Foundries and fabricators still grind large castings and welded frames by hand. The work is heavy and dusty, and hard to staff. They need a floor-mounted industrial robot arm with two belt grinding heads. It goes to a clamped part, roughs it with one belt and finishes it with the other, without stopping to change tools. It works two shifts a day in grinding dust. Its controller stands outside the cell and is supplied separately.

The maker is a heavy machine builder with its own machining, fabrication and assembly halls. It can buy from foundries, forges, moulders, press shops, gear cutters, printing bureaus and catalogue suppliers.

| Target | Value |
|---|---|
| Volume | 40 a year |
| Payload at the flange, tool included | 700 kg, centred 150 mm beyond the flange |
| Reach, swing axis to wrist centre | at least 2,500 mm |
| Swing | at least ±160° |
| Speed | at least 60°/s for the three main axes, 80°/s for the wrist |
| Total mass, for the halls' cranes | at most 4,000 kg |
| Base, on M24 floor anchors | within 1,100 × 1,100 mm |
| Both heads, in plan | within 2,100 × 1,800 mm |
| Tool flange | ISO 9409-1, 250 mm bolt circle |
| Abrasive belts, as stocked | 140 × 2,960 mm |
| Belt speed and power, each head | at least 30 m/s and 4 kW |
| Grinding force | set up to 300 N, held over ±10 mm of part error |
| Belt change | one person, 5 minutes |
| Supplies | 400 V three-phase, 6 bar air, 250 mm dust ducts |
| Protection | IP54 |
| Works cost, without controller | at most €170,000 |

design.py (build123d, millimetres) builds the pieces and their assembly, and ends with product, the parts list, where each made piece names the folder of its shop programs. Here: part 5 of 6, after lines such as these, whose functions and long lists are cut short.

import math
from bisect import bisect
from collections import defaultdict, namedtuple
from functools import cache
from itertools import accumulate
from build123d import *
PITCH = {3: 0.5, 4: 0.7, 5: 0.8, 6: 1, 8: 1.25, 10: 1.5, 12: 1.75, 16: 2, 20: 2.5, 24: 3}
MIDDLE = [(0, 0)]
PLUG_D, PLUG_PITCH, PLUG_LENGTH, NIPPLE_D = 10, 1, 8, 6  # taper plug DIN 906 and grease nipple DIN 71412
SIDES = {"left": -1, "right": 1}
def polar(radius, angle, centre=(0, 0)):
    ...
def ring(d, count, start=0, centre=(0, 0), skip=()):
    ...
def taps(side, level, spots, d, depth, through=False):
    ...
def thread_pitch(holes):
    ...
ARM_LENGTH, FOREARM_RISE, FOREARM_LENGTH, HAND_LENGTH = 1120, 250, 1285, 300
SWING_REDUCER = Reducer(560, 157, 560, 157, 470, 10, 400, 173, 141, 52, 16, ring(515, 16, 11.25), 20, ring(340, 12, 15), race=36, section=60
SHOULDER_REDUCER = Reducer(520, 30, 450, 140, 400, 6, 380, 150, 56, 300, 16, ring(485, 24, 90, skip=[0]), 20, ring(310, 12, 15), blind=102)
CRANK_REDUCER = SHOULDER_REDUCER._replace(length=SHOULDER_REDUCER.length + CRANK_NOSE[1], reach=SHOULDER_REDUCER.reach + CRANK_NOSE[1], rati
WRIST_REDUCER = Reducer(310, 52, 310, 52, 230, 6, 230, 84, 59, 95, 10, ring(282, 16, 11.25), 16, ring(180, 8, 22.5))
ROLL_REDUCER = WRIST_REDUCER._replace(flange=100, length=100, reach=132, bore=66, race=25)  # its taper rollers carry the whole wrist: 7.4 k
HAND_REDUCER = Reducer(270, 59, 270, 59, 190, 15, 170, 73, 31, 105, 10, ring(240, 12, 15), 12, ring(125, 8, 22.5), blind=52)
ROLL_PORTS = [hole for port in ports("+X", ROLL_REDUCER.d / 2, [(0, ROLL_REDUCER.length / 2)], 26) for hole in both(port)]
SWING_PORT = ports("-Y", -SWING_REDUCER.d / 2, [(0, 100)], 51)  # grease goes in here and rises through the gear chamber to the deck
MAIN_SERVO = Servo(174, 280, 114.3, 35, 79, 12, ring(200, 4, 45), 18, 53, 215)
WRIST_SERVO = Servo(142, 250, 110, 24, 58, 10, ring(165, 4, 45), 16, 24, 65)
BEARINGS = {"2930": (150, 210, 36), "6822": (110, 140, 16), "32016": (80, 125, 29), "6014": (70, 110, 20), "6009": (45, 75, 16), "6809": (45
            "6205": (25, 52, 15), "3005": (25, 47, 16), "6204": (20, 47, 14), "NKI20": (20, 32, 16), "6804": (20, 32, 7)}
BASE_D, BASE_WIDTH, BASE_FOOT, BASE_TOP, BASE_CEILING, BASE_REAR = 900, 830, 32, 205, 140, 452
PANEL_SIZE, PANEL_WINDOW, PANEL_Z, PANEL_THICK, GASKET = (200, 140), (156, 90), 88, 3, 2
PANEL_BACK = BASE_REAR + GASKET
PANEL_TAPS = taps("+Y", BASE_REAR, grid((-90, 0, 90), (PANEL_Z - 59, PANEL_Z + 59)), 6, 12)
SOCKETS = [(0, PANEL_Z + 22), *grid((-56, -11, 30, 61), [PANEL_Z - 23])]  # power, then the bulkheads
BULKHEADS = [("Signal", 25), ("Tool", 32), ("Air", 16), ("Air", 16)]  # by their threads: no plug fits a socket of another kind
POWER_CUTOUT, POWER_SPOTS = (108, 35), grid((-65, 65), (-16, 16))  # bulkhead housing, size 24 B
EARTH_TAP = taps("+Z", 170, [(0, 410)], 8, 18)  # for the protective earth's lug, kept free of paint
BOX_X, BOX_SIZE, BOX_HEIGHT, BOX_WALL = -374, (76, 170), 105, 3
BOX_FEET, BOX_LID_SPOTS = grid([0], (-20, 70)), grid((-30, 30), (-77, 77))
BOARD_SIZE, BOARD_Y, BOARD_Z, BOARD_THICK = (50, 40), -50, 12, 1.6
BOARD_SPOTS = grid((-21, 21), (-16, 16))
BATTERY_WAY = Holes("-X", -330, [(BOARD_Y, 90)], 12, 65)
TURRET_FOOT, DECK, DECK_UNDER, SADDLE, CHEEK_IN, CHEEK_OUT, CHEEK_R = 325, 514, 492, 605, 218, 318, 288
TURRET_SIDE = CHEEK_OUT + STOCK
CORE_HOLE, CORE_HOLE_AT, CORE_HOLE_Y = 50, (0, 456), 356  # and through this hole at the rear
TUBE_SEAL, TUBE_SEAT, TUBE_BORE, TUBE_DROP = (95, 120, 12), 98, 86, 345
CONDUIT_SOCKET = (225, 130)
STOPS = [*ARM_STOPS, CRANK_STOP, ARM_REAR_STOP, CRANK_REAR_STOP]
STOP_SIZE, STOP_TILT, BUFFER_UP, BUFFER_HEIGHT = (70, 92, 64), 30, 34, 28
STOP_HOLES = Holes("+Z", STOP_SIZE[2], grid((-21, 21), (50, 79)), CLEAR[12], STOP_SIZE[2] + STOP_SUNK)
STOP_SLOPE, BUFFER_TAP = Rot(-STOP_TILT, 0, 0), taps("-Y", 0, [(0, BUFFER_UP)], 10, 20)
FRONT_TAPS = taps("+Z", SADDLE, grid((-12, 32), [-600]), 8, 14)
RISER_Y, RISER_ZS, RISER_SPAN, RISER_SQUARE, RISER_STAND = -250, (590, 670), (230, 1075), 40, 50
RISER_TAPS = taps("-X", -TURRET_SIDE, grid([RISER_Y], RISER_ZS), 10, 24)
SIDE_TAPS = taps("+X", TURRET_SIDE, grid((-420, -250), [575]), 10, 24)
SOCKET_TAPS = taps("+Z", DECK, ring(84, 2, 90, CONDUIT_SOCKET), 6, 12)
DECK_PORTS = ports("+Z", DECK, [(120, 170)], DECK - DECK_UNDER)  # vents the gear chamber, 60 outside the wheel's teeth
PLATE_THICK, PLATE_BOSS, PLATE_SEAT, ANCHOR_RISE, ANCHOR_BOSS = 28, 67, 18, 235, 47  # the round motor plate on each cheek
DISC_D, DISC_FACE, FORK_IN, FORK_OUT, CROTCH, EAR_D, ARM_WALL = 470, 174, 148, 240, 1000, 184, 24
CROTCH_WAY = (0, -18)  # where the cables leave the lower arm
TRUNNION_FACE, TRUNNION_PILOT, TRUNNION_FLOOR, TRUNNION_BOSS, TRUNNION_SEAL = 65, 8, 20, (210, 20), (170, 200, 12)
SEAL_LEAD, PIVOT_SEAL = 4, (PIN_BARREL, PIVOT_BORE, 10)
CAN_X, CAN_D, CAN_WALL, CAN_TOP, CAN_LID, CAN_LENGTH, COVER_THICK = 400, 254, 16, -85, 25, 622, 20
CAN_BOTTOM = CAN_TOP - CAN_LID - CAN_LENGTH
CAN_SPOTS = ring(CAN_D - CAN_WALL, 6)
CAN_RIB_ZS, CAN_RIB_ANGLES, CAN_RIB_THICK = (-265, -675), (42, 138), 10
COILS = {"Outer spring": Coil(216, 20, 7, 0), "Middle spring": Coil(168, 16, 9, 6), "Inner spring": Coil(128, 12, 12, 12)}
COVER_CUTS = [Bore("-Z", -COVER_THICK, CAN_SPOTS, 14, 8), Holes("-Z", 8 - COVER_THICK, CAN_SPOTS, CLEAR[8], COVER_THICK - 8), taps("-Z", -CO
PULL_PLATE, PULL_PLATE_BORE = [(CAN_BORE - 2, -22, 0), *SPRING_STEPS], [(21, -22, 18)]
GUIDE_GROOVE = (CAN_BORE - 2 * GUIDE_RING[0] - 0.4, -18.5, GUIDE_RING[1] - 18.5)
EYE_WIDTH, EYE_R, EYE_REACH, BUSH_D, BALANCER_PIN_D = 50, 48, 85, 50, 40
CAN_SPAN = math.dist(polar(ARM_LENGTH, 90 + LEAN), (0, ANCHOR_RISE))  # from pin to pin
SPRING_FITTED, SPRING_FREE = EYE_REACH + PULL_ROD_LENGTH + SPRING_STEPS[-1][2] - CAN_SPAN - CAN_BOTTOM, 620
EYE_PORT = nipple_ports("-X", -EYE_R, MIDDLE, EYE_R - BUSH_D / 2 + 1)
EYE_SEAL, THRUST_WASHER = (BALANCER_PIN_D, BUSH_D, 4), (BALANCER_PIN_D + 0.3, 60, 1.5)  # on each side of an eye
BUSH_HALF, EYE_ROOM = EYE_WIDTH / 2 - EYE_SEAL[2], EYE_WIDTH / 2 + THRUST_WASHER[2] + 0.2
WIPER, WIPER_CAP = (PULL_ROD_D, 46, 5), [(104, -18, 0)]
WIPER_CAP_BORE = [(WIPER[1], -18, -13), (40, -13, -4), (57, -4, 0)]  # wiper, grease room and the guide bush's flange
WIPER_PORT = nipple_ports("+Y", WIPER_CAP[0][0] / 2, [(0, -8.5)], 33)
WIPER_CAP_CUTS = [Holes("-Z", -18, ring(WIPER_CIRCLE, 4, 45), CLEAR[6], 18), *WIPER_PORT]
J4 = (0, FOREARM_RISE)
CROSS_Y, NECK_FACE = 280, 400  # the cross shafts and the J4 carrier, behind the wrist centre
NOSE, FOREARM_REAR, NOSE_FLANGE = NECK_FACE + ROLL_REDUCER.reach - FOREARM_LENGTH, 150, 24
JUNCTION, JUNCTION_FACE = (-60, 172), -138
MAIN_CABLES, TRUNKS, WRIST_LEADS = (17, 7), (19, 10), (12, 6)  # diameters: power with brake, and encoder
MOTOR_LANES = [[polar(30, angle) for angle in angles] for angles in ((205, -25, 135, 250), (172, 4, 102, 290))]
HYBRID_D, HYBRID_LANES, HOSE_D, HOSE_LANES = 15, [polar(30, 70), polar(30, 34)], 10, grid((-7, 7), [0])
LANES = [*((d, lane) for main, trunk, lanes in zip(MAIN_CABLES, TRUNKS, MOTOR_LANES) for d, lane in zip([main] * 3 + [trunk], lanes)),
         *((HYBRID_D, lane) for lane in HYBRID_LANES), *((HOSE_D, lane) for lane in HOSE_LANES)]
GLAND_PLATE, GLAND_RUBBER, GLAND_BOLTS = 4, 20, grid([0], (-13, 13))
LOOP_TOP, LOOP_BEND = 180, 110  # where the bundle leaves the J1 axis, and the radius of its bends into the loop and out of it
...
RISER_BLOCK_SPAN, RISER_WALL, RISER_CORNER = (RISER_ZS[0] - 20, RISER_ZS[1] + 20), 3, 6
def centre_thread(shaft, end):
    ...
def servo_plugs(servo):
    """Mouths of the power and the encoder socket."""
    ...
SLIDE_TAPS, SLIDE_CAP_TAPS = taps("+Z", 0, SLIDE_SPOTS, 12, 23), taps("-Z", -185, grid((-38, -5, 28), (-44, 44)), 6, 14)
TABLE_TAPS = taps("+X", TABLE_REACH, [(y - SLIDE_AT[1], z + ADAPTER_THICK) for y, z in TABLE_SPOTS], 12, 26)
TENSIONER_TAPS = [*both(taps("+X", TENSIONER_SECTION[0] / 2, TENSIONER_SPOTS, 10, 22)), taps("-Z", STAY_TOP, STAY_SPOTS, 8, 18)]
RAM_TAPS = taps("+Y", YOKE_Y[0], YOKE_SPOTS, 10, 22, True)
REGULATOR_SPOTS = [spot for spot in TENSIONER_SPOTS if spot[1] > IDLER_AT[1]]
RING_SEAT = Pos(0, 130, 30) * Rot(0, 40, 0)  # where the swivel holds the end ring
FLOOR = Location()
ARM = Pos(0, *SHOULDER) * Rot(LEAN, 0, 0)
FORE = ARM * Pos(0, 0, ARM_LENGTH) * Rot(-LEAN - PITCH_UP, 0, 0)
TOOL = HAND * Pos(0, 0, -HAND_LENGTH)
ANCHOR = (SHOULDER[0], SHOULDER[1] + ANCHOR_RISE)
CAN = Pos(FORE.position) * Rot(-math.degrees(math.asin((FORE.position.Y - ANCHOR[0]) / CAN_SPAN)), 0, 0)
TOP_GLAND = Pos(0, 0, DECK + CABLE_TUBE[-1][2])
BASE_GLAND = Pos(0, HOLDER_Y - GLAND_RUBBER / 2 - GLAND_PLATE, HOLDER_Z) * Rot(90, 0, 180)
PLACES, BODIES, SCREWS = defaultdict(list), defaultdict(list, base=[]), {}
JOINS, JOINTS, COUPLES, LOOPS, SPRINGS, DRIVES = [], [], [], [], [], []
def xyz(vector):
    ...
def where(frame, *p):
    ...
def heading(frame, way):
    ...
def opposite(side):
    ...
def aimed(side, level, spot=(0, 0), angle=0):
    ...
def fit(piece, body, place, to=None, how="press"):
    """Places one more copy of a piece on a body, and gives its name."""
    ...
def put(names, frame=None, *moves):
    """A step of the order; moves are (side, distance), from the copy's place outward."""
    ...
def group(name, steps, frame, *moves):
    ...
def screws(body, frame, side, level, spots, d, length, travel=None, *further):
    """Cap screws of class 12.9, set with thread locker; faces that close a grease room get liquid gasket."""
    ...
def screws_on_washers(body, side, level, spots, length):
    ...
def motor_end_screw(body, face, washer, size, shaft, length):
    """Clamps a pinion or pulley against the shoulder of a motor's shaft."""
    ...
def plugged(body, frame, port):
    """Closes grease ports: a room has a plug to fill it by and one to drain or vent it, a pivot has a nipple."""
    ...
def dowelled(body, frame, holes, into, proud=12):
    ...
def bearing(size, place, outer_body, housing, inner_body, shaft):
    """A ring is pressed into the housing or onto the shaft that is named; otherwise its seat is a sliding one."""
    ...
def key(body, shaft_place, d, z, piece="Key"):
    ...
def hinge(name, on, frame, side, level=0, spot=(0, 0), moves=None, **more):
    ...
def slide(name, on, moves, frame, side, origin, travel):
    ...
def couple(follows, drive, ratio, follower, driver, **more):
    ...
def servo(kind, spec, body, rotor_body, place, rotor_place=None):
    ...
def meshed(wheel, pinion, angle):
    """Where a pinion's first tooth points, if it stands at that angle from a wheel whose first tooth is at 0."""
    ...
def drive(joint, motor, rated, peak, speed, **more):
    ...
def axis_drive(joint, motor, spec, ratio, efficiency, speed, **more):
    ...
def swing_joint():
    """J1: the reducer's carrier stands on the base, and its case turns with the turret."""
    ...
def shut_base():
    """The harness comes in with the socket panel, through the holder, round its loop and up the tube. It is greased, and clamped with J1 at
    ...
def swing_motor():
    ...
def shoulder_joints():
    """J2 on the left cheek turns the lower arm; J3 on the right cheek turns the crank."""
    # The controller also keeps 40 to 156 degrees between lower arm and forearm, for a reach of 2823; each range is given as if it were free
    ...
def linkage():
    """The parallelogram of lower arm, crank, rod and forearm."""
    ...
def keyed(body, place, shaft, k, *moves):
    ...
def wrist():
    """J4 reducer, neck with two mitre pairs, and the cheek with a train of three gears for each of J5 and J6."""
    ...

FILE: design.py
def wrist_motors():
    """The gear case behind the elbow, with the motors of J4, J5 and J6."""
    steps = put(bearing("6014", FORE * at("+Y", FOREARM_REAR - 12, J4), "forearm", "Forearm-1", "roll tube", "Roll tube-1"), FORE, ("+Y", 150))
    steps += put(fit("Gear case", "forearm", FORE), FORE, ("+Y", 460)) + screws("forearm", FORE, "+Y", GEAR_CASE_FLOOR, GEAR_CASE_SPOTS, 10, 30, 130)
    motors = []
    for joint, name, spec, spacer, y, spot, way in (("J4", "Roll", ROLL_TUBE, "Roll spacer", ROLL_GEAR_Y, WRIST_MOTORS[0], 1), ("J5", "Bend", BEND_TUBE, "Short spacer", BEND_GEAR_Y, WRIST_MOTORS[1], -1)):
        tube, rotor = f"{name.lower()} tube", f"{name.lower()} motor"
        wheel = fit(f"{name} wheel", tube, FORE * at("+Y", y, J4), f"{name} tube-1")
        steps += put(fit(spacer, tube, FORE * at("-Y", y, J4)), FORE, ("+Y", 120))
        steps += keyed(tube, PLACES[f"{name} tube"][0], spec, -1, ("+X", 8), ("+Z", 120)) + put(wheel, FORE, ("+Y", 120))
        hinge(rotor, "forearm", FORE, "-Y" if way > 0 else "+Y", MOTOR_FACE + 100, spot)
        turn = meshed(ROLL_WHEEL, WRIST_PINION, 90 + way * WRIST_MOTOR_SPLAY)
        motor = servo("Wrist", WRIST_SERVO, "forearm", rotor, FORE * aimed("-Y", MOTOR_FACE, spot, 180), FORE * aimed("-Y", MOTOR_FACE, spot, turn))
        pinion = fit("Wrist pinion", rotor, FORE * (aimed("+Y", y, spot, turn) if way > 0 else aimed("-Y", y + WRIST_PINION.width, spot, turn)), motor.rotor)
        couple(rotor, tube, -ROLL_WHEEL.teeth / WRIST_PINION.teeth, pinion, wheel)
        axis_drive(joint, motor, WRIST_SERVO, WRIST_REDUCER.ratio * ROLL_WHEEL.teeth / WRIST_PINION.teeth, 0.8, 100, **({} if way > 0 else {"with": "J4"}))
        spaced = put(motor) + put(fit("Pinion spacer", rotor, PLACES["Wrist rotor"][-1] * Pos(0, 0, SHAFT_COLLAR)), FORE, ("-Y", 60)) + put(pinion, FORE, ("-Y", 50))
        motors += group(rotor, spaced + motor_end_screw(rotor, FORE * at("-Y", ROLL_GEAR_Y, spot), "Pinion washer", PINION_WASHER, WRIST_SERVO.shaft, 40), FORE, ("+Y", 120))
        motors += screws("forearm", FORE, "+Y", MOTOR_FACE + WRIST_SERVO.flange, about(spot, WRIST_SERVO.spots), 10, 30)
    shaft, end = PLACES["Hand shaft"][1], HAND_SHAFT.steps[-1][2]
    coupling = fit("Coupling", "hand shaft", shaft * Pos(0, 0, end - COUPLING[2]), "Hand shaft-2", "clamp")
    steps += keyed("hand shaft", shaft, HAND_SHAFT, 1, ("+X", 20)) + dowelled("forearm", FORE, GEAR_CASE_DOWELS, "Gear case-1")
    steps += group("coupling", put(coupling) + screws("hand shaft", PLACES["Coupling"][0], "+Y", COUPLING_SEAT, COUPLING_TAPS.spots, 6, 25), FORE, ("+Y", 40))
    steps += put(fit("Motor plate", "forearm", FORE), FORE, ("+Y", 360)) + screws("forearm", FORE, "+Y", MOTOR_FACE - 8, MOTOR_PLATE_SPOTS, 8, 25, 50) + plugged("forearm", FORE, GEAR_CASE_PORTS[0])
    lantern = FORE * at("+Y", MOTOR_FACE, J4)
    steps += put(fit("Motor spacer", "forearm", lantern), FORE, ("+Y", 60))
    motor = servo("Wrist", WRIST_SERVO, "forearm", "hand shaft", FORE * aimed("-Y", MOTOR_FACE + SPACER_LENGTH, J4, -90), shaft * at("-Z", FOREARM_LENGTH - CROSS_Y - HALF_SHAFT + MOTOR_FACE + SPACER_LENGTH))
    JOINS.append([coupling, motor.rotor, "clamp"])
    motors += put(fit("Blanking plug", "forearm", lantern * at("+X", CLAMP_WAY.level, CLAMP_WAY.spots[0]), "Motor spacer-1"), FORE, ("+X", 30))
    axis_drive("J6", motor, WRIST_SERVO, HAND_REDUCER.ratio, 0.76, 160, **{"with": "J4"})  # this motor turns with J5 as well
    return steps + put(motor, FORE, ("+Y", 80)) + screws("forearm", FORE, "+Y", MOTOR_FACE + SPACER_LENGTH + WRIST_SERVO.flange, about(J4, WRIST_SERVO.spots), 10, 100) + motors


def bushed(body, place, eye, travel):
    """A greased bronze bush between two seals."""
    steps = put(fit("Pivot bush", body, place, eye), place, ("+Z", travel))
    for side, z in (("+Z", BUSH_HALF), ("-Z", -BUSH_HALF)):
        steps += put(fit("Eye seal", body, place * at(side, z), eye), place, (side, travel))
    return steps + plugged(body, place, EYE_PORT[0])


def balancer(side, s):
    can, rod, out, frame = f"{side} can", f"{side} pull rod", "+X" if s > 0 else "-X", CAN * Pos(s * CAN_X, 0, 0)
    hinge(can, "arm", frame, "+X")
    slide(rod, can, rod, frame, "-Z", (0, 0, CAN_BOTTOM), [ARM_LENGTH - ANCHOR_RISE - CAN_SPAN - 1, math.hypot(ARM_LENGTH, ANCHOR_RISE) - CAN_SPAN + 1])
    LOOPS.append({"between": [rod, "turret"], "at": [s * CAN_X, *ANCHOR], "axis": [1, 0, 0]})
    tube = fit("Can tube", can, frame * at("+Z", CAN_BOTTOM))
    lid = fit("Can lid", can, frame * at("+Z", CAN_TOP - CAN_LID), tube, "weld")  # MIG welds
    eye = fit("Can eye", can, frame * aimed("+X", 0, angle=-90), lid, "weld")
    steps = put(tube) + put(lid, frame, ("+Z", 20)) + put(eye, frame, ("+Z", 20))
    for inward in (-90 - s * angle for angle in CAN_RIB_ANGLES):
        steps += put([fit("Can rib", can, frame * aimed("+Z", z, angle=inward), tube, "weld") for z in CAN_RIB_ZS], frame * Rot(0, 0, inward), ("+X", 30))
    steps += bushed(can, PLACES["Can eye"][-1], eye, 160)
    foot, plate = EYE_REACH - CAN_SPAN, CAN_BOTTOM + SPRING_FITTED
    plunger = put(fit("Pull rod", rod, frame * at("+Z", foot))) + put(fit("Pull plate", rod, frame * at("-Z", plate)), frame, ("+Z", 20))
    plunger += [{"put": [fit("Guide ring", rod, frame * at("-Z", plate - GUIDE_GROOVE[1]))], "in_place": "wound"}]
    steps += group(f"{side} plunger", plunger + screws(rod, frame, "+Z", plate - PULL_PLATE[0][1], MIDDLE, 20, 70), frame, ("-Z", 620))
    for piece, coil in COILS.items():
        spring = fit(piece, can, frame * at("+Z", CAN_BOTTOM + coil.step))
        SPRINGS.append({"copy": spring, "from": [can, where(frame, 0, 0, CAN_BOTTOM + coil.step)], "to": [rod, where(frame, 0, 0, plate - coil.step)]})
        steps += put(spring, frame, ("-Z", 660))
    cover = fit("Can cover", can, frame * at("+Z", CAN_BOTTOM))
    steps += group(f"{side} can end", put(cover) + put(fit("Guide bush", can, frame * at("+Z", CAN_BOTTOM - COVER_THICK), cover), frame, ("-Z", 50)), frame, ("-Z", 120))
    steps += screws(can, frame, "-Z", COVER_CUTS[1].level + CAN_BOTTOM, CAN_SPOTS, 8, 30, 50)
    gland = frame * aimed("+Z", CAN_BOTTOM - COVER_THICK, angle=-45 * s)
    cap = fit("Wiper cap", can, gland)
    wiper = put(cap) + put(fit("Rod wiper", can, gland * at("-Z", WIPER_CAP_BORE[0][2]), cap), gland, ("-Z", 20)) + plugged(can, gland, WIPER_PORT[0])
    steps += group(f"{side} rod gland", wiper, frame, ("-Z", 120)) + screws(can, gland, "-Z", WIPER_CAP[0][1], WIPER_CAP_CUTS[0].spots, 6, 30)
    steps += put(fit("Stud M20", rod, frame * at("+Z", foot + 30)), frame, ("-Z", 40))
    end = fit("Rod end", rod, frame * aimed("+X", 0, (0, -CAN_SPAN), 90))
    steps += group(f"{side} rod eye", put(end) + bushed(rod, PLACES["Rod end"][-1], end, 60), frame, ("-Z", 40))
    steps = group(f"{side} balancer", steps, FLOOR, (out, 200))
    tip = CAN_X + EYE_ROOM
    for body, pivot in (("arm", FORE), ("turret", Pos(0, *ANCHOR))):
        inner, outer = (put(fit("Thrust washer", body, pivot * at(out, s * x)), FLOOR, (out, 70)) for x in (CAN_X - EYE_ROOM, tip - THRUST_WASHER[2]))
        steps = inner + steps + outer + put(fit("End washer", body, pivot * at(out, s * tip)), FLOOR, (out, 20)) + screws(body, pivot, out, s * (tip + 4), MIDDLE, 12, 25)
    return steps


def adapter():
    steps = put([fit("Dowel", "flange", TOOL * at("+Z", -18, spot), "Tool flange-1") for spot in FLANGE_DOWELS], TOOL, ("-Z", 30))
    plate = put(fit("Adapter", "flange", TOOL)) + put(fit("Post block", "flange", TOOL), TOOL, ("+Z", 20)) + screws("flange", TOOL, "+Z", POST_BLOCK[2], POST_BLOCK_SPOTS, 8, 80)
    for piece, y in (("Stud M12", POST_FOOT - 20), ("Conduit post", POST_FOOT)):
        plate += put(fit(piece, "flange", TOOL * at("-Y", y, POST_AT)), TOOL, ("-Y", 40))
    plate += put([fit("Ring swivel", "flange", CLAMPS["tool"]), fit("End ring", "flange", END_RING)], TOOL, ("-Y", 60)) + screws("flange", CLAMPS["tool"], "+Z", 45, MIDDLE, 12, 65, 90)
    for piece, x in (("Plug box", PLUG_BOX_X), ("Air manifold", MANIFOLD_X)):
        for place in (TOOL * Pos(s * x, 0, 0) for s in SIDES.values()):
            plate += put(fit(piece, "flange", place), TOOL, ("+Z", 20)) + screws("flange", place, "+Z", 4, SUPPLY_SPOTS, 6, 16, 60)
    steps += group("tool plate", plate, TOOL, ("-Z", 120)) + put(fit("Clamp plate", "flange", TOOL), TOOL, ("-Z", 30))
    return steps + screws("flange", TOOL, "-Z", CLAMP_PLATE_SEAT, FLANGE_SPOTS, 12, 55, 80)

def head(side, s):
    """One belt head: it floats on an air slide, and an air cylinder keeps the abrasive belt taut."""
    body, yoke, spindle, rotor, idler = (f"{side} {name}" for name in ("head", "yoke", "spindle", "grinder", "idler"))
    out = "+X" if s > 0 else "-X"
    inward, turned_round = opposite(out), Rot(0, 0, 90 - 90 * s)
    shifted = lambda x: TOOL * Pos(s * x, 0, 0)
    facing = lambda x, spot, angle=0: TOOL * aimed(out, s * x, spot, angle)
    slide(f"{side} float", "flange", body, TOOL, "-Z", (s * (SLIDE_AT[0] + 85), SLIDE_AT[1], -180), [-FLOAT, FLOAT])
    slide(f"{side} tension", body, yoke, TOOL, "+Y", (s * CASE_MID, 450, IDLER_AT[1]), [-TENSION_STROKE, TAKE_UP])
    hinge(spindle, body, TOOL, "+X", s * CASE_OUT, WHEEL_AT)
    hinge(rotor, body, TOOL, "+X", s * 400, MOTOR_AT)
    hinge(idler, yoke, TOOL, "+X", s * BELT_X, IDLER_AT)
    mount = TOOL * Pos(s * SLIDE_AT[0], SLIDE_AT[1], -ADAPTER_THICK) * turned_round
    air_slide = [fit("Slide body", "flange", mount), fit("Slide table", body, mount)]
    closing = put(fit("Slide cap", "flange", mount), TOOL, ("-Z", 60)) + screws("flange", mount, "-Z", -192, SLIDE_CAP_TAPS.spots, 6, 16, 70)
    motor = [fit("Grinder motor", body, facing(CASE_IN, MOTOR_AT, -45)), fit("Grinder rotor", rotor, facing(CASE_IN, MOTOR_AT))]
    inside = s * (CASE_IN + SIDE_PLATE)
    steps = put(fit("Inner plate", body, shifted(CASE_IN + SIDE_PLATE / 2)))
    frame = fit("Drive frame", body, shifted(CASE_MID))
    pinned = put(frame) + [step for holes in FRAME_DOWELS for step in dowelled(body, shifted(CASE_MID), holes, frame)]
    steps += group(f"{side} frame", pinned, TOOL, (out, 70)) + screws(body, TOOL, inward, s * CASE_IN, CASE_SPOTS, 8, 30) + screws(body, shifted(CASE_MID), "-Z", REST_TAPS.level, REST_TAPS.spots, 4, 12)
    steps += put(motor, TOOL, (inward, 80)) + put([fit("Washer M10", body, facing(CASE_IN + SIDE_PLATE, spot)) for spot in about(MOTOR_AT, GRINDER_SPOTS)], TOOL, (out, 100))
    steps += screws(body, TOOL, out, inside + 2 * s, about(MOTOR_AT, GRINDER_SPOTS), 10, 25)
    steps += group(f"{side} slide", put(air_slide) + closing, TOOL, ("+Z", 250)) + screws(body, TOOL, out, inside, TABLE_SPOTS, 12, 35)
    cap, shaft = fit("Spindle cap", body, TOOL * at(inward, s * CASE_IN, WHEEL_AT)), fit("Spindle", spindle, facing(SPINDLE_X, WHEEL_AT))
    steps += put(cap, TOOL, (inward, 20)) + screws(body, TOOL, inward, s * (CASE_IN - SPINDLE_CAP[1][2]), about(WHEEL_AT, SPINDLE_CAP_SPOTS), 6, 16)
    for piece, tapped, thick, length in (("Nose plate", NOSE_TAPS, NOSE_PLATE[2], 16), ("Spark shield", HATCH_TAPS, SHEET, 12)):
        steps += put(fit(piece, body, shifted(CASE_MID)), TOOL, (tapped.side, 20)) + screws(body, shifted(CASE_MID), tapped.side, tapped.level - thick, tapped.spots, 6, length)
    keys = [key(spindle, facing(SPINDLE_X, WHEEL_AT), 2 * radius_at(SPINDLE, z), z, "Spindle key") for z in SPINDLE_KEYS]
    large, small = fit("Spindle pulley", spindle, facing(PULLEY_X, WHEEL_AT), shaft), fit("Motor pulley", rotor, facing(PULLEY_X, MOTOR_AT))
    pulley = put(shaft) + put(keys[0], TOOL, ("+Y", 20)) + put(large, TOOL, (inward, 90))
    pulley += put(bearing("6205", facing(SPINDLE_X, WHEEL_AT), body, None, spindle, shaft), TOOL, (inward, 30))
    steps += group(f"{side} spindle set", pulley, TOOL, (out, 130)) + put(fit("Pulley spacer", rotor, facing(CASE_IN + SHAFT_COLLAR, MOTOR_AT)), TOOL, (out, 110)) + put(small, TOOL, (out, 90))
    toothed_belt = fit("Drive belt", body, shifted(PULLEY_X + PULLEY_WIDTH / 2))
    # The small pulley slides on inside the belt's loop, and the belt slides onto the large one, which has no flanges; they go in one by one
    steps += [{"put": [toothed_belt], "in_place": "threaded"}] + motor_end_screw(rotor, facing(PULLEY_X + PULLEY_WIDTH, MOTOR_AT), "Pulley washer", PULLEY_WASHER, GRINDER_SHAFT[0], 25)
    steps += put(fit("Outer plate", body, shifted(CASE_OUT - SIDE_PLATE / 2)), TOOL, (out, 220)) + put(fit("Belt cover", body, shifted(CASE_MID)), TOOL, ("-Z", 20))
    steps += screws(body, shifted(CASE_MID), "-Z", BELT_COVER_TAPS.level - SHEET, BELT_COVER_TAPS.spots, 4, 12)
    wall = fit("Guard side", body, shifted(CASE_OUT + SHEET / 2))
    band = fit("Guard band", body, shifted(GUARD_MID), wall, "weld")  # stitched MIG corner welds
    guard = put(wall) + put([fit("Door post", body, facing(CASE_OUT + SHEET, spot), wall, "weld") for spot in (*DOOR_SPOTS, KNOB_SPOT)], TOOL, (out, 20))
    hood = fit(f"{side.title()} hood", body, shifted(GUARD_MID), wall, "weld")
    guard += put(band, TOOL, (out, 300)) + put(hood, TOOL, (out, 300))
    guard += put(fit("Hood tab", body, TOOL * at("-Z", GUARD_UNDER, (s * HOOD_TAB_AT[0], HOOD_TAB_AT[1])), hood, "weld"), TOOL, ("-Z", 20))
    guard += put(fit("Spout", body, shifted(GUARD_MID) * at("+Y", GUARD_REAR + SHEET / 2, (0, SPOUT_Z)), band, "weld"), TOOL, ("+Y", 20))
    steps += group(f"{side} guard", guard, TOOL, (out, 200)) + screws(body, TOOL, out, s * (CASE_OUT + SHEET), CASE_SPOTS, 8, 30, 320)
    steps += put([fit("Blanking plug", body, facing(CASE_OUT + SHEET, spot), wall) for spot in about(MOTOR_AT, KEY_SPOTS)], TOOL, (out, 300))
    tensioner = [fit("Tensioner body", body, shifted(CASE_MID)), fit("Tensioner ram", yoke, shifted(CASE_MID))]
    steps += put(tensioner, TOOL, ("-Z", 260)) + screws(body, TOOL, out, s * (CASE_OUT + SHEET), TENSIONER_SPOTS, 10, 30, 320)
    rocker = shifted(CASE_MID) * Pos(0, 0, IDLER_AT[1]) * Rot(0, 90 - 90 * s, 0) * Pos(0, 0, -IDLER_AT[1])
    block, axle = fit("Yoke", yoke, rocker), fit("Idler axle", yoke, facing(CASE_MID + FRAME_HALF, IDLER_AT))
    steps += put(block, TOOL, ("-Z", 260)) + screws(yoke, shifted(CASE_MID), "+Y", YOKE_Y[1], YOKE_SPOTS, 10, 160, 250) + put(axle, TOOL, (out, 380))
    steps += put(fit("Tracking pin", yoke, rocker * at("-Y", YOKE_Y[1], (TRACKING_PIN_X, IDLER_AT[1])), block), TOOL, ("+Y", 190))
    for tapped in TRACKING_TAPS:
        face = rocker * at(tapped.side, tapped.level, tapped.spots[0])
        knob = fit("Tracking knob", yoke, face * Pos(0, 0, TRACKING_STUD - (TENSIONER_SECTION[1] - AXLE_TAIL) / 2))
        steps += group(f"locking {knob.lower()}", put(knob) + put(fit("Nut M8", yoke, face), face, ("-Z", 45)), face, ("+Z", 45))
    tip = CASE_MID + FRAME_HALF + IDLER_AXLE[-1][2]
    roller = fit("Idler", idler, facing(BELT_X, IDLER_AT))
    wheel = put(roller)
    for x, way in ((BELT_X - 60, inward), (BELT_X + 45, out)):
        wheel += put(bearing("6205", facing(x, IDLER_AT), idler, roller, yoke, None), TOOL, (way, 40))
    steps += group(f"{side} idler wheel", wheel, TOOL, (out, 240)) + put(fit("Axle washer", yoke, facing(tip, IDLER_AT)), TOOL, (out, 100))
    steps += screws(yoke, TOOL, out, s * (tip + 5), [IDLER_AT], 10, 25, 120)
    steps += put([fit("Flange housing", body, facing(CASE_OUT, WHEEL_AT)), fit("Flange insert", spindle, facing(CASE_OUT, WHEEL_AT), shaft)], TOOL, (out, 300))
    steps += screws(body, TOOL, out, s * (CASE_OUT + 14), about(WHEEL_AT, UNIT_SPOTS), 12, 25, 300) + put(keys[1], TOOL, ("+Y", 10), (out, 180))
    hub = fit("Wheel hub", spindle, facing(BELT_X, WHEEL_AT))
    tyre, sleeve = fit("Tyre", spindle, facing(BELT_X, WHEEL_AT), hub, "overmould"), fit("Wheel sleeve", spindle, facing(BELT_X, WHEEL_AT), hub)
    steps += group(f"{side} contact wheel", put(hub) + put(tyre, TOOL, (out, 150)) + put(sleeve, TOOL, (inward, 140)), TOOL, (out, 230))
    face = BELT_X + WHEEL_SLEEVE[-1][2]
    for piece, x in (("Wheel washer", face), ("Lock washer", face + WHEEL_WASHER[2])):
        steps += put(fit(piece, spindle, facing(x, WHEEL_AT)), TOOL, (out, 100))
    steps += screws(spindle, TOOL, out, s * (face + WHEEL_WASHER[2] + 2), [WHEEL_AT], 12, 35, 120)
    abrasive = fit("Coarse belt" if s < 0 else "Fine belt", body, shifted(BELT_X))
    steps += put(abrasive, TOOL, (out, 230)) + put(fit("Guard stay", body, shifted(CASE_MID)), TOOL, ("-Z", 160)) + screws(body, shifted(CASE_MID), "-Z", STAY_TOP - 25, STAY_SPOTS, 8, 40, 170)
    bar = shifted(CASE_MID) * Pos(0, STAY_Y, GUARD_UNDER) * turned_round
    steps += put(fit("Guard bar", body, bar), bar, ("-Z", 20)) + screws(body, bar, "-Z", -BAR_THICK, BAR_CUTS[1].spots, 8, 25) + screws(body, bar, "-Z", -BAR_THICK, BAR_CUTS[0].spots, 6, 20)
    steps += put([fit("Nut M6", body, bar * at("+Z", SHEET, spot)) for spot in BAR_CUTS[0].spots], bar, ("+Z", 15), ("+X", 220))
    door = CASE_OUT + GUARD_WIDTH + 2 * SHEET
    steps += put(fit("Guard door", body, shifted(door - SHEET / 2)), TOOL, (out, 20)) + screws(body, TOOL, out, s * door, DOOR_SPOTS, 8, 20)
    steps += put(fit("Star knob", body, facing(door, KNOB_SPOT)), TOOL, (out, 40))
    steps += put(fit("Regulator", body, TOOL * Pos(inside, 440, REGULATOR_SPOTS[0][1]) * turned_round), TOOL, (inward, 40)) + screws(body, TOOL, inward, inside - 5 * s, REGULATOR_SPOTS, 10, 20)
    COUPLES.append({"follows": rotor, "drive": spindle, "between": [small, large], "belt": toothed_belt})
    COUPLES.append({"follows": idler, "drive": spindle, "between": [roller, tyre], "belt": abrasive})
    drive(spindle, motor, 24, 60, 12600)
    drive(f"{side} float", air_slide, 3000, 3000, 100)
    drive(f"{side} tension", tensioner, 1100, 1100, 50)
    return group(f"{side} belt head", steps, TOOL, (out, 300)) + screws("flange", mount, "+Z", ADAPTER_THICK, SLIDE_SPOTS, 12, 40)


CLAMPS = {"rear": aimed("+Z", SIDE_BRACKET[-1][1] + BRACKET, SHELF_CLAMPS[1], -48), "right": aimed("+Z", SIDE_BRACKET[-1][1] + BRACKET, SHELF_CLAMPS[0], -48),
          "front": aimed("+Z", FRONT_BRACKET[-1][1] + BRACKET / 2, FRONT_CLAMP, 180), "left": aimed("-Y", LEFT_BRACKET[-1][1] - BRACKET / 2, LEFT_CLAMP, 90),
          "forearm": FORE * aimed("+Z", FOREARM_CLAMP_Z, FOREARM_CLAMP, -35), "tool": TOOL * aimed("-Y", POST_FOOT - POST_LENGTH, POST_AT, 80)}
END_RING, BOX = CLAMPS["tool"] * RING_SEAT, Pos(BOX_X, 0, BASE_FOOT)
PROTECTOR = FORE * Plane((178, -1398, 214), z_dir=(-0.62, -0.78, -0.08)).location


def fittings():
    """Over-travel stops of J2 and J3, plugs, sockets, earth screw and encoder battery."""
    steps = []
    for stop in STOPS:
        toe = Pos(stop.x, stop.y, SADDLE) * Rot(0, 0, 90 + 90 * stop.way)
        block, buffer = fit("Stop block", "turret", toe), fit("Buffer", "turret", toe * STOP_SLOPE * at("-Y", 0, (0, BUFFER_UP)))
        steps += group(f"buffered {block.lower()}", put(block) + put(buffer, toe * STOP_SLOPE, ("-Y", 30)), FLOOR, ("+Z", 700))
        steps += screws("turret", toe, "+Z", STOP_SIZE[2], STOP_HOLES.spots, 12, 100)
    steps += plugged("turret", FLOOR, DECK_PORTS[0])
    steps += put(fit("Conduit socket", "turret", at("+Z", DECK, CONDUIT_SOCKET)), FLOOR, ("+Z", 30)) + screws("turret", FLOOR, "+Z", DECK + 8, SOCKET_TAPS.spots, 6, 16, 120)
    panel = put(fit("Socket panel", "base", FLOOR))
    for (kind, d), spot in zip(BULKHEADS, SOCKETS[1:]):
        panel += put(fit(f"{kind} socket", "base", at("+Y", PANEL_BACK + PANEL_THICK, spot)), FLOOR, ("+Y", 30))
        panel += put(fit(f"Socket nut M{d}", "base", at("-Y", PANEL_BACK, spot)), FLOOR, ("-Y", 30))
    panel += put(fit("Power socket", "base", at("+Y", PANEL_BACK + PANEL_THICK, SOCKETS[0])), FLOOR, ("+Y", 30)) + screws("base", FLOOR, "+Y", PANEL_BACK + PANEL_THICK + 4, about(SOCKETS[0], POWER_SPOTS), 4, 12, 40)
    panel += put([fit("Nut M4", "base", at("-Y", PANEL_BACK, spot)) for spot in about(SOCKETS[0], POWER_SPOTS)], FLOOR, ("-Y", 30))
    steps += screws_on_washers("base", "+Z", EARTH_TAP.level, EARTH_TAP.spots, 16)
    steps += put(fit("Battery grommet", "base", at("+X", BOX_X + BOX_SIZE[0] / 2 - BOX_WALL - 1, BATTERY_WAY.spots[0]), "Base-1"), FLOOR, ("-X", 140))
    steps += put(fit("Panel gasket", "base", FLOOR), FLOOR, ("+Y", 20))
    steps += group("connector panel", panel, FLOOR, ("+Y", 40)) + screws("base", FLOOR, "+Y", PANEL_BACK + PANEL_THICK, PANEL_TAPS.spots, 6, 16)
    box = put(fit("Battery box", "base", BOX)) + put(fit("Backup board", "base", BOX * Pos(0, BOARD_Y, BOARD_Z)), FLOOR, ("+Z", 110))
    box += put([fit("Tapping screw", "base", BOX * at("+Z", BOARD_Z + BOARD_THICK, spot)) for spot in about((0, BOARD_Y), BOARD_SPOTS)], FLOOR, ("+Z", 110))
    steps += group("encoder backup", box + put(fit("Battery pack", "base", BOX * Pos(0, 25, 4)), FLOOR, ("+Z", 110)), FLOOR, ("-X", 100))
    steps += put([fit("Washer M6", "base", BOX * at("+Z", 4, spot)) for spot in BOX_FEET], FLOOR, ("+Z", 110))
    steps += screws("base", BOX, "+Z", 5.6, BOX_FEET, 6, 16, 130) + put(fit("Battery lid", "base", BOX * Pos(0, 0, BOX_HEIGHT)), FLOOR, ("+Z", 45), ("-X", 100))
    return steps + put([fit("Tapping screw", "base", BOX * at("+Z", BOX_HEIGHT + 3, spot)) for spot in BOX_LID_SPOTS], FLOOR, ("+Z", 20))


def dress_pack():
    def bracket(name, first, clamps, *moves):
        for place in (CLAMPS[k] for k in clamps):
            first += put(fit("Conduit clamp", "turret", place), place, ("+Z", 20)) + screws("turret", place, "-Z", -BRACKET, MIDDLE, 12, 25, 130)
        return group(name, first, FLOOR, *moves)

    steps = bracket("front support", put(fit("Front bracket", "turret", FLOOR)), ["front"], ("-Y", 150)) + screws_on_washers("turret", "+Z", SADDLE + BRACKET, FRONT_TAPS.spots, 20)
    early, steps = steps, bracket("left support", put(fit("Left bracket", "turret", FLOOR)), ["left"], ("-X", 40), ("-Y", 250))
    steps += screws_on_washers("turret", "-X", LEFT_BRACKET[0][0] - BRACKET / 2, LEFT_BRACKET_SPOTS, 20)
    frame = put(fit("Side bracket", "turret", FLOOR)) + put(fit("Clamp shelf", "turret", FLOOR, "Side bracket-1", "weld"), FLOOR, ("+Z", 20))
    steps += bracket("right support", frame, ["rear", "right"], ("+X", 420)) + screws("turret", FLOOR, "+X", TURRET_SIDE + BRACKET, SIDE_TAPS.spots, 10, 25)
    steps += put(fit("Riser block", "turret", FLOOR), FLOOR, ("-X", 60)) + put(fit("Riser", "turret", FLOOR), FLOOR, ("-X", 360))
    steps += screws("turret", FLOOR, "-X", RISER_BLOCK_HOLES.level - RISER_WALL, RISER_TAPS.spots, 10, 70, 130)
    for side, z in zip(("-Z", "+Z"), RISER_SPAN):
        steps += put(fit("Tube cap", "turret", at(side, z, RISER_AT), "Riser-1"), FLOOR, (side, 20))
    steps += put(fit("Junction box", "forearm", FORE * at("-X", JUNCTION_FACE, JUNCTION)), FLOOR, ("-X", 120)) + screws("forearm", FORE, "-X", JUNCTION_FACE - 5, JUNCTION_TAPS.spots, 6, 12)
    steps += put(fit("Forearm clamp", "forearm", CLAMPS["forearm"]), FORE, ("+Z", 30))
    return early, steps + put(fit("Protector", "hand", PROTECTOR), PROTECTOR, ("+Z", 20))


FRONT_SUPPORT, DRESS = dress_pack()
ORDER = swing_joint() + FRONT_SUPPORT + fittings() + shut_base() + shoulder_joints() + linkage() + swing_motor() + wrist() + wrist_motors()
ORDER += balancer("left", -1) + balancer("right", 1) + adapter() + head("left", -1) + head("right", 1) + DRESS


# ================================================================ cables
CABLES = []
RUBBER, AIR = "black rubber", "#1c3fb0 plastic"


def via(body, frame, *points):
    """Points (x, y, z) or (x, y, z, direction) of a cable's way on one body."""
    return [(body, Vector(where(frame, *p[:3])), Vector(heading(frame, p[3])) if p[3:] else None) for p in points]


def cable(d, finish, way):
    through = []
    for k, (body, here, direction) in enumerate(way):
        direction = direction or (here - way[k - 1][1]).normalized() + (way[k + 1][1] - here).normalized()
        through.append([body, xyz(here), xyz(direction.normalized())])
    CABLES.append({"d": d, "finish": finish, "through": through})


def bend_stations(start, centre, axis, angle):
    """Places at every 30 degrees of a bend; its centre and axis are given in the frame of its start."""
    return [start * Pos(centre) * Rot(*toward(axis) * turn) * Pos(-centre) for turn in range(0, angle + 1, 30)]


def slack_loop(lane):
    """How a line lies with J1 at 0, from the clamp in the base to the foot of the cable tube. It is free all along this way."""
    lead = bend_stations(BASE_GLAND, Vector(-LOOP_BEND, 0), "-Y", LOOP_ANGLE - 180)
    drop = bend_stations(Pos(0, 0, LOOP_TOP), Vector(0, -LOOP_BEND), "-X", 90)
    loop = bend_stations(drop[-1], Vector(LOOP_R, 0), "-Y", LOOP_ANGLE)
    way = []
    for stations, share in ((lead, 1), ([*drop, *loop[1:]][::-1], LOOP_LAY)):
        for station in stations:
            way += via("base", station, (share * lane[0], share * lane[1], 0, "+Z"))
    return way


def from_base(socket, pin, lane):
    """From a pin of a socket through the clamp in the base, round the slack loop, and up the tube in the hollow J1 reducer to its lane in the gland."""
    x, z = about(SOCKETS[socket], [pin])[0]
    fan = FAN_SPOTS[[spot for _, spot in LANES].index(lane)]
    way = via("base", FLOOR, (x, PANEL_BACK - 15, z, "-Y"), (fan[0], FAN_Y, fan[1])) + via("base", BASE_GLAND, (*lane, -2 * GLAND_PLATE - GLAND_RUBBER, "+Z"))
    return way + slack_loop(lane) + via("turret", TOP_GLAND, (*lane, -2 * GLAND_PLATE - GLAND_RUBBER, "+Z"), (*lane, 0, "+Z"))


def plug(body, spec, stator, copy, k):
    return via(body, PLACES[stator][copy], (*servo_plugs(spec)[k], "+Y"))


def harness():
    """Power with brake, and encoder, for each of the six motors."""
    box = PLACES["Junction box"][0]
    for k, (d, trunk, lead, lanes) in enumerate(zip(MAIN_CABLES, TRUNKS, WRIST_LEADS, MOTOR_LANES)):
        for copy, s in enumerate(SIDES.values()):
            way = via("turret", FLOOR, (s * 130, -45 + 22 * k, 565), (s * 340, -60 + 25 * k, 580), *([(s * 420 - 25, s * 25 - 275, 660)], [(s * 410, -180, 790), (s * 590, -405, 778)])[k])
            cable(d, RUBBER, from_base(k, (-s * (30 - 23 * k), 0), lanes[copy]) + way + plug("turret", MAIN_SERVO, "Main stator", copy, k))
        way = via("turret", FLOOR, (-35 + 25 * k, 130, 565), (-50, 290, 565 + 110 * k))
        cable(d, RUBBER, from_base(k, ((10, 0), (0, -7))[k], lanes[2]) + way + plug("turret", MAIN_SERVO, "Main stator", 2, k))
        x, y = -62 + 20 * k, -7 + 18 * k
        way = via("turret", FLOOR, (x + 25, -100, 635), (x, -350, 690)) + via("arm", ARM, (x, 0, -100, "+Z"), (x, 0, 300), (y, CROTCH_WAY[1], 880, "+Z"), (y, CROTCH_WAY[1], CROTCH, "+Z"))
        way += via("forearm", FORE, (y, -30, 40)) + via("forearm", box, (TRUNK_YS[k], 0, -38, "+Z"), (TRUNK_YS[k], 0, 82, "+Z"))
        cable(trunk, RUBBER, from_base(k, ((-10, 0), (0, 7))[k], lanes[3]) + way)
        for copy, across in enumerate(LEAD_ZS):
            x, z, y = JUNCTION_FACE - LEAD_XS[k], JUNCTION[1] + across, MOTOR_FACE - servo_plugs(WRIST_SERVO)[k].Z
            over = [[(x, y - 50, 480), (-125, y, 580)], [(x, y - 90, 540), (-20, y, 625)], [(x - 15, y - 40, 230)]][copy]
            way = via("forearm", FORE, (x, JUNCTION[0] + 45, z, "+Y"), (x, JUNCTION[0] + 70, z, "+Y"), (x - 5, 120, z + 70), *over)
            cable(lead, RUBBER, way + plug("forearm", WRIST_SERVO, "Wrist stator", copy, k))
    y, z = BATTERY_WAY.spots[0]
    cable(4, RUBBER, via("base", FLOOR, (BOX_X + 19, y, BASE_FOOT + BOARD_Z + BOARD_THICK, "+Z"), (BOX_X + 33, y, z, "+X"), (-250, y, z, "+X"), (-60, 200, z), (SOCKETS[1][0], PANEL_BACK - 15, SOCKETS[1][1], "+Y")))
    cable(3, RUBBER, via("base", BOX, (-17.5, -9.5, 55, "-Y"), (-19, BOARD_Y, BOARD_Z + BOARD_THICK, "-Z")))


def tool_supply():
    """A hybrid cable and an air hose for each head: through J1 to the deck, in the conduit to the ring above the tool, and on to plug box and manifold."""
    x, y = CONDUIT_SOCKET
    for k, s in enumerate(SIDES.values()):
        for d, finish, inlet, lane, z in ((HYBRID_D, RUBBER, (2, (-8 * s, 0)), HYBRID_LANES[k], 28), (HOSE_D, AIR, (4 - k, (0, 0)), HOSE_LANES[k], 48)):
            cable(d, finish, from_base(*inlet, lane) + via("turret", FLOOR, (60 + 8 * s, 75 - 6 * s, 535 + z, (1, 1, 0)), (x - 20, y - 9 * s, DECK + z, "+X")))
    clamp = lambda body, name: via(body, CLAMPS[name], (0, 0, CLAMP_RISE, "+X"))
    way = via("turret", FLOOR, (x, y, DECK + 75, "+Z"), (320, -60, 775)) + clamp("turret", "rear") + clamp("turret", "right")
    way += via("turret", FLOOR, (775, -570, 500), (581, -690, 298), (300, -745, 440)) + clamp("turret", "front")
    way += via("turret", FLOOR, (-240, -760, 522), (-520, -735, 424), (-740, -625, 690)) + clamp("turret", "left")
    way += via("arm", FLOOR, (-725, -470, 1330), (-732, -250, 1640)) + via("forearm", FORE, (-640, -30, 200), (-330, -60, 450)) + clamp("forearm", "forearm")
    way += via("forearm", FORE, (290, -650, 440), (310, -1080, 320)) + via("hand", PROTECTOR, (0, 0, 0, "+Z")) + via("flange", END_RING, (0, 0, 0, "-X"))
    cable(CONDUIT_D, "#2a1a7a plastic", way)  # while it is on, the controller's limits keep J4 and J6 within its slack; the ranges are the bare arm's
    for side, s in SIDES.items():
        head, out = f"{side} head", (s, 0, 0)
        box, manifold = (TOOL * Pos(s * x, 0, 0) for x in (PLUG_BOX_X, MANIFOLD_X))
        feed, power, signals = (via("flange", box, *((x, sum(toward(wall)) * (PLUG_BOX[1] / 2 + 8) + step, 24, "+Y") for step in (-10, 10))) for wall, x, _ in PLUG_BOX_GLANDS)
        start = lambda turn, z: via("flange", END_RING, (0, *polar(15, -90 - s * turn), "-X"), (z - 85, -s * 8, -75, "-Z")) + via("flange", TOOL, (-112 + s * 8, -310, z))
        cable(HYBRID_D, RUBBER, start(40, 28) + via("flange", TOOL, (s * 110 - 70, -215, -10), (s * 250, -175, 24)) + feed)
        way = via("flange", TOOL, (s * 110 - 80, -195, -26), (s * 290, -180, 4)) + via("flange", manifold, (0, -MANIFOLD[1] / 2 - 18, 24, "+Y"), (0, -MANIFOLD[1] / 2, 24, "+Y"))
        cable(HOSE_D, AIR, start(130, 2) + way)
        way = via("flange", TOOL, (s * 245, 200, 0)) + via(head, TOOL, (s * 170, 320, -170), (s * 130, 285, -315), (s * 208.5, *polar(132, -45, MOTOR_AT), out))
        cable(12, RUBBER, power + way)
        way = via("flange", TOOL, (s * 265, 115, 60), (s * 225, 0, 55), (s * 275 - 50, -175, 35), (s * 280 - 50, -195, -45), (s * 280 - 50, -125, -110), (s * 270, SLIDE_AT[1] - 60, -178, "+Y"))
        cable(7, RUBBER, signals + way)
        outlets = [via("flange", manifold, *((*spot, MANIFOLD[2] + z, "+Z") for z in (0, 18))) for spot in MANIFOLD_OUTLETS]
        for k, y in enumerate((-35, 35)):
            way = via("flange", TOOL, (s * (325 + 12 * k), 70, 100 - 14 * k), (s * (280 + 12 * k), 195, 0), (s * (212 + 12 * k), 180, -85), (s * (177 + 12 * k), 90, -105), (s * (162 + 12 * k), y - 10, -160))
            cable(8, AIR, outlets[k] + way + via("flange", TOOL, (s * (SLIDE_AT[0] - 100), SLIDE_AT[1] + y, -180, out)))
        cable(8, AIR, outlets[2] + via("flange", TOOL, (s * 355, 90, 72), (s * 330, 220, 0)) + via(head, TOOL, (s * 290, 400, -200), (s * 353, 440, -273, out)))
        cable(6, RUBBER, via(head, TOOL, (s * 400, 418, -273, "-Y"), (s * (CASE_IN + SIDE_PLATE), 322, IDLER_AT[1], out)))  # regulator to tensioner


harness()
tool_supply()


# ================================================================ list of pieces
YELLOW, BLACK, GREY, STEEL = "#f0cd3c paint", "#17181a paint", "#4a4b4e paint", "steel"
MADE = [
    ("cast iron", BLACK, "Base"),
    ("ductile iron", YELLOW, "Turret, Shoulder plate, Lower arm, Crank, Link rod, Forearm, Wrist neck, Wrist cheek, Wrist body"),
    ("aluminium A356", YELLOW, "Gear case"), ("aluminium A356", GREY, "Drive frame"),
    ("alloy steel 42CrMo4", YELLOW, "Elbow pin, Tail pin, Crank pin"), ("alloy steel 42CrMo4", "blackened steel", "Upper pin, Lower pin"),
    ("alloy steel 42CrMo4", STEEL, "Swing wheel, Swing pinion, Roll wheel, Bend wheel, Wrist pinion, Tube gear, Shaft gear, Idler gear, Input gear, Spindle"),
    ("steel C45", STEEL, "Roll tube, Mitre tube, Bend tube, Hand shaft, Shaft muff, Cross tube, Cross shaft, Body shaft, Short sleeve, Long sleeve, Thrust sleeve, Idler pin, Idler axle, Wheel sleeve, Trunnion"),
    ("steel C45", STEEL, ", ".join([*SPACERS, *KEYED_SPACERS, "Inner spacer", "Outer spacer"])),
    ("steel C45", "blackened steel", "Tool flange, Conduit post, Post block"), ("hardened shaft steel", "chrome", "Pull rod"),
    ("structural steel S355", YELLOW, "Can tube, Can lid, Can eye, Can rib, Can cover, Wiper cap, Rod end, Stop block, Pin cap"), ("structural steel S355", STEEL, "Pull plate, Cable tube"),
    ("phosphor bronze", "bronze", "Pivot bush, Guide bush"), ("spring steel", "blackened steel", "Outer spring, Middle spring, Inner spring"),
    ("aluminium 6061-T6", YELLOW, "Motor plate, Motor spacer, Body cover"), ("aluminium 6061-T6", GREY, "Inner plate, Yoke"),
    ("aluminium 6061-T6", "aluminium", "Adapter, Nose plate, Spindle cap, Idler, Input cartridge"), ("aluminium 6061-T6", BLACK, "Wheel hub"),
    ("mild steel S235", YELLOW, "Cheek cover, Saddle cover, Guard side, Guard door, Guard band, Left hood, Right hood, Hood tab, Spout, Door post, Guard stay, Riser block"), ("mild steel S235", GREY, "Outer plate, Guard bar"),
    ("mild steel S235", BLACK, "Clamp plate, Spark shield, Belt cover, Riser, Socket panel, Base cover, Harness holder"), ("structural steel S355", BLACK, "Front bracket, Left bracket, Side bracket, Clamp shelf"),
    ("rubber NBR", "black rubber", "Tyre, Panel gasket, Base gasket"), ("PA12", "black plastic", "Battery box"), ("PA12", "grey plastic", "Battery lid"), ("FR4", "green", "Backup board")]
PIECES = {name: {"folder": name.lower().replace(" ", "_"), "material": material, "finish": finish} for material, finish, names in MADE for name in names.split(", ")}

def threads(*tapped):
    return [{"male": False, "d": t.d, "pitch": thread_pitch(t), "from": xyz(point(t.side, t.level, spot)), "to": xyz(point(t.side, t.level, spot) - toward(t.side) * t.depth)} for t in tapped for spot in t.spots]


def stud_thread(d, length, pitch=None):
    return [{"male": True, "d": d, "pitch": pitch or PITCH[d], "from": [0, 0, 0], "to": [0, 0, -length]}]


def buy(name, *parts):
    """Each part is its piece, material, finish, grams and perhaps threads."""
    for piece, material, finish, grams, *threaded in parts:
        PIECES[piece] = {"bought": name, "material": material, "finish": finish, "grams": grams} | ({"threads": threaded[0]} if threaded and threaded[0] else {})


CASE_TAPS = taps("-Z", 0, WRIST_REDUCER.case_spots, WRIST_REDUCER.case_screw, 24)
CASE_THREADS = {"Swing": SWING_PORT[:1], "Roll": [CASE_TAPS, *ROLL_PORTS[:2]], "Wrist": [CASE_TAPS]}
for kind, spec, torque, tilting, kilos in (("Swing", SWING_REDUCER, 9000, 75, (94, 138, 10, 8.5)), ("Shoulder", SHOULDER_REDUCER, 12000, 22, (42, 119, 2.4, 2)), ("Crank", CRANK_REDUCER, 15500, 25, (46, 148, 2.4, 2)),
                                           ("Roll", ROLL_REDUCER, 3500, 10, (18, 38, 1.1, 2.1)), ("Wrist", WRIST_REDUCER, 3500, 5, (9.5, 22, 0.7, 1.2)), ("Hand", HAND_REDUCER, 1900, 4, (12, 12.5, 1.1, 0.9))):
    buy(f"{'' if spec.blind else 'hollow '}cycloidal reducer {spec.ratio}:1, {torque} N m at 15 rpm, 2.5 times that to start and stop, sealed, with main bearings for {tilting} kN m of tilt",
        (f"{kind} case", "steel", BLACK, 1000 * kilos[0], threads(*CASE_THREADS.get(kind, ()))),
        (f"{kind} carrier", "steel", "blackened steel", 1000 * kilos[1], kind in ("Swing", "Hand") and threads(taps("+Z", spec.reach, spec.carrier_spots, spec.carrier_screw, 2 * spec.carrier_screw))),
        (f"{kind} input", "steel", STEEL, 1000 * kilos[2], kind == "Hand" and threads(taps("-Z", BODY_FRONT + CROSS_SHAFT.steps[0][1], MIDDLE, *END_SCREW))),
        (f"{kind} main bearing", "steel", STEEL, 1000 * kilos[3]), (f"{kind} seal", "rubber NBR", "black rubber", round(spec.carrier_d / 3)),
        *[("Roll cover", "steel", STEEL, 1750), ("Input seal", "rubber FKM", "black rubber", 25)] * (kind == "Roll"))
for kind, spec, rating, kilos in (("Main", MAIN_SERVO, "8 kW, 53 N m, peak 215 N m, up to 5000 rpm", (27, 11, 3.5)), ("Wrist", WRIST_SERVO, "3.5 kW, 24 N m, peak 65 N m, up to 4000 rpm", (15, 6, 2.2))):
    buy(f"AC servo motor 400 V {rating}, with shaft seal, 24 V spring brake and absolute encoder", (f"{kind} stator", "steel", BLACK, 1000 * kilos[0]),
        (f"{kind} rotor", "steel", STEEL, 1000 * kilos[1], threads(centre_thread(spec.shaft, spec.shaft_length))),
        (f"{kind} brake", "steel", "blackened steel", 1000 * kilos[2]), (f"{kind} encoder", "PC", "#b5202e plastic", 450))
for size, (bore, outside, width) in BEARINGS.items():
    grams = round((outside ** 2 - bore ** 2) * width * 0.0022)
    kind = {"32016": "taper roller bearing 32016", "3005": "sealed double-row ball bearing 3005 C3", "2930": "full-complement cylindrical roller bearing NCF 2930",
            "NKI20": "needle roller bearing NKI 20/16"}.get(size, f"sealed ball bearing {size} C3")
    buy(f"{kind}, {bore} x {outside} x {width}", (f"Outer ring {size}", "steel", STEEL, grams), (f"Inner ring {size}", "steel", STEEL, grams))
buy("mitre gear, module 5, 24 teeth, hardened, bore 45 N6 keyed", ("Large mitre", "steel", STEEL, 950))
buy("mitre gear, module 3, 24 teeth, hardened, bore 20 H6 keyed, two puller threads M5", ("Small mitre", "steel", STEEL, 380))
buy("bellows coupling 80 N m with keyed clamping hubs 20 / 24", ("Coupling", "aluminium", "aluminium", 420, threads(COUPLING_TAPS)))
buy("parallel key DIN 6885 A 6 x 6 x 18", ("Key", "steel", STEEL, 5))
buy("parallel key DIN 6885 A 10 x 8 x 32", ("Spindle key", "steel", STEEL, 19))
for piece, kind, size, grams in (("Tube seal", "radial shaft seal", TUBE_SEAL, 45), ("Pivot seal", "radial shaft seal with dust lip", PIVOT_SEAL, 50),
                                 ("Trunnion seal", "radial shaft seal with dust lip", TRUNNION_SEAL, 110), ("Eye seal", "sealing ring G", EYE_SEAL, 4), ("Rod wiper", "rod wiper", WIPER, 5)):
    buy("{} {} x {} x {} NBR".format(kind, *size), (piece, "rubber NBR", "black rubber", grams))
buy("bore sealing cap 115 x 10 NBR", ("Hub cap", "rubber NBR", "black rubber", 70))
buy("piston guide tape 15 x 2.5, PTFE with bronze", ("Guide ring", "PTFE", "#6b5236 plastic", 80))
buy("PTFE-faced thrust washer 40 x 60 x 1.5", ("Thrust washer", "steel", STEEL, 17))
buy("grease nipple DIN 71412 A M6", ("Grease nipple", "steel", "zinc steel", 3, stud_thread(6, 5.5)))
buy("taper screw plug DIN 906 M10 x 1", ("Grease plug", "steel", "zinc steel", 4, stud_thread(PLUG_D, PLUG_LENGTH - 1.5, PLUG_PITCH)))
buy("snap ring SB 32 for needle bearings", ("Snap ring", "spring steel", "blackened steel", 2))
PIECES["Snap ring"]["flexible"] = True
buy("split press seal for a pipe of 86, IP66, cut for twelve lines, with stainless plates", ("Tube gland", "rubber NBR", "black rubber", 100), ("Gland clamp", "stainless steel 304", "stainless steel", 250))
buy("laminated shim ring 20 x 24 x 2", ("Small shim", "steel", STEEL, 2))
buy("laminated shim ring 45 x 55 x 2", ("Large shim", "steel", STEEL, 12))
buy("hardened clamping washer 13 x 60 x 10", ("Wheel washer", "steel", "blackened steel", 210))
buy("shaft end washer 13 x 60 x 4", ("End washer", "steel", YELLOW, 85))
buy("shaft end washer 10.5 x 32 x 5", ("Axle washer", "steel", "zinc steel", 28))
buy("countersunk shaft end washer {} x {} x {}".format(*GEAR_WASHER), ("Gear washer", "steel", "blackened steel", 14))
for piece, size, grams in (("Pinion washer", PINION_WASHER, 27), ("Swing washer", SWING_WASHER, 66), ("Pulley washer", PULLEY_WASHER, 46)):
    buy("shaft end washer {} x {} x {}".format(*size), (piece, "steel", "blackened steel", grams))
buy("lifting eyebolt DIN 580 M20", ("Eyebolt", "steel", "blackened steel", 450, stud_thread(20, 30)))
buy("rubber stop buffer 54 x 28 with M10 stud", ("Buffer", "rubber NR", "black rubber", 95, stud_thread(10, 18)))
buy("three-phase motor IEC 112, 400 V 5.5 kW, 2900 rpm, with thermistor", ("Grinder motor", "aluminium", "#1b1e26 paint", 26000, threads(taps("+Z", 0, ring(165, 4, 45), 10, 14))),
    ("Grinder rotor", "steel", STEEL, 14000, threads(centre_thread(*GRINDER_SHAFT))))
buy("toothed pulley HTD 32-8M-30 with flanges, bore 28 H7 keyed", ("Motor pulley", "steel", "blackened steel", 1150))
buy("toothed pulley HTD 44-8M-30 without flanges, bore 35 keyed", ("Spindle pulley", "steel", "blackened steel", 2300))
buy("toothed belt HTD 1440-8M-30", ("Drive belt", "rubber CR", "black rubber", 230))
buy("abrasive belt 140 x 2960, ceramic P36", ("Coarse belt", "fabric", "#5c2496 paint", 620))
buy("abrasive belt 140 x 2960, alumina P180", ("Fine belt", "fabric", "#dcb544 paint", 520))
buy("round flange bearing unit UCFC 208, bore 40, spigot 100, bolt circle 120, with locking collar and flinger", ("Flange housing", "cast iron", BLACK, 2500), ("Flange insert", "steel", "chrome", 1400))
buy("pneumatic compliance slide, cylinder 80, stroke 30, 6 bar, with a proportional valve in each port and a position sensor", ("Slide body", "aluminium", "aluminium", 8500, threads(SLIDE_TAPS, SLIDE_CAP_TAPS)),
    ("Slide table", "aluminium", "aluminium", 3000, threads(TABLE_TAPS)), ("Slide cap", "aluminium", GREY, 450))
buy("guided pneumatic cylinder 50, stroke 40, 6 bar", ("Tensioner body", "aluminium", GREY, 4300, threads(*TENSIONER_TAPS)), ("Tensioner ram", "steel", "blackened steel", 3000, threads(RAM_TAPS)))
buy("air pressure regulator G1/4 with vent valve and bracket", ("Regulator", "aluminium", BLACK, 900))
buy("star knob 46 with M8 stud", ("Star knob", "aluminium", "aluminium", 100, stud_thread(8, 20)))
buy("star knob 40 with stud M8 x 45", ("Tracking knob", "steel", "black plastic", 60, stud_thread(8, TRACKING_STUD)))
buy("split wear ring for conduit 60", ("Protector", "PA6", "black plastic", 110))
buy("die-cast terminal box 76 x 98 x 40, IP66, with three glands", ("Plug box", "aluminium", "aluminium", 350))
buy("air manifold 10 bar with push-in fittings, one 10 and three 8", ("Air manifold", "aluminium", "aluminium", 260))
buy("conduit clamp 60, tapped M12", ("Conduit clamp", "PA6-GF30", "black plastic", 480, threads(taps("-Z", 0, MIDDLE, 12, 22))))
buy("conduit clamp 60 with M12 stud", ("Forearm clamp", "PA6-GF30", "black plastic", 500, stud_thread(12, 16)))
buy("conduit end ring 60 with swivel holder", ("End ring", "PA6-GF30", "black plastic", 900), ("Ring swivel", "aluminium", "aluminium", 750))
buy("conduit flange socket 60", ("Conduit socket", "PA6-GF30", "black plastic", 130))
buy("keyed circular panel socket M32, IP65, 600 V, with 16 A, signal and earth contacts", ("Tool socket", "aluminium", "aluminium", 90, stud_thread(32, 18, 1.5)))
buy("keyed circular signal socket M25, IP65, 50 V, 37 contacts", ("Signal socket", "aluminium", "aluminium", 55, stud_thread(25, 18, 1.5)))
buy("bulkhead air coupling M16, 10 bar, self-closing, with push-in fitting 10", ("Air socket", "brass", "nickel", 60, stud_thread(16, 18, 1.5)))
buy("keyed heavy-duty panel socket, size 24 B, IP65, 690 V, with 40 A, 16 A and earth contacts", ("Power socket", "aluminium", "aluminium", 380))
buy("laminated half shim 96 x 158 x 2 with three holes, layers 0.05", ("Pin shim", "steel", STEEL, 40))
buy("laminated shim disc 78 x 2 with four holes, layers 0.05", ("Cap shim", "steel", STEEL, 35))
buy("wedge-locking washer pair M12, 13 x 19.5 x 2", ("Lock washer", "steel", "zinc steel", 3))
buy("ribbed sealing plug for a hole of 8", ("Hole plug", "rubber NBR", YELLOW, 1))
buy(f"ribbed sealing plug for a hole of {CORE_HOLE}", ("Core plug", "rubber NBR", YELLOW, 40))
buy("ribbed blanking plug for a hole of 16", ("Blanking plug", "rubber NBR", "black rubber", 3))
buy("ribbed end cap for square tube 40 x 3", ("Tube cap", "rubber NBR", "black rubber", 20))
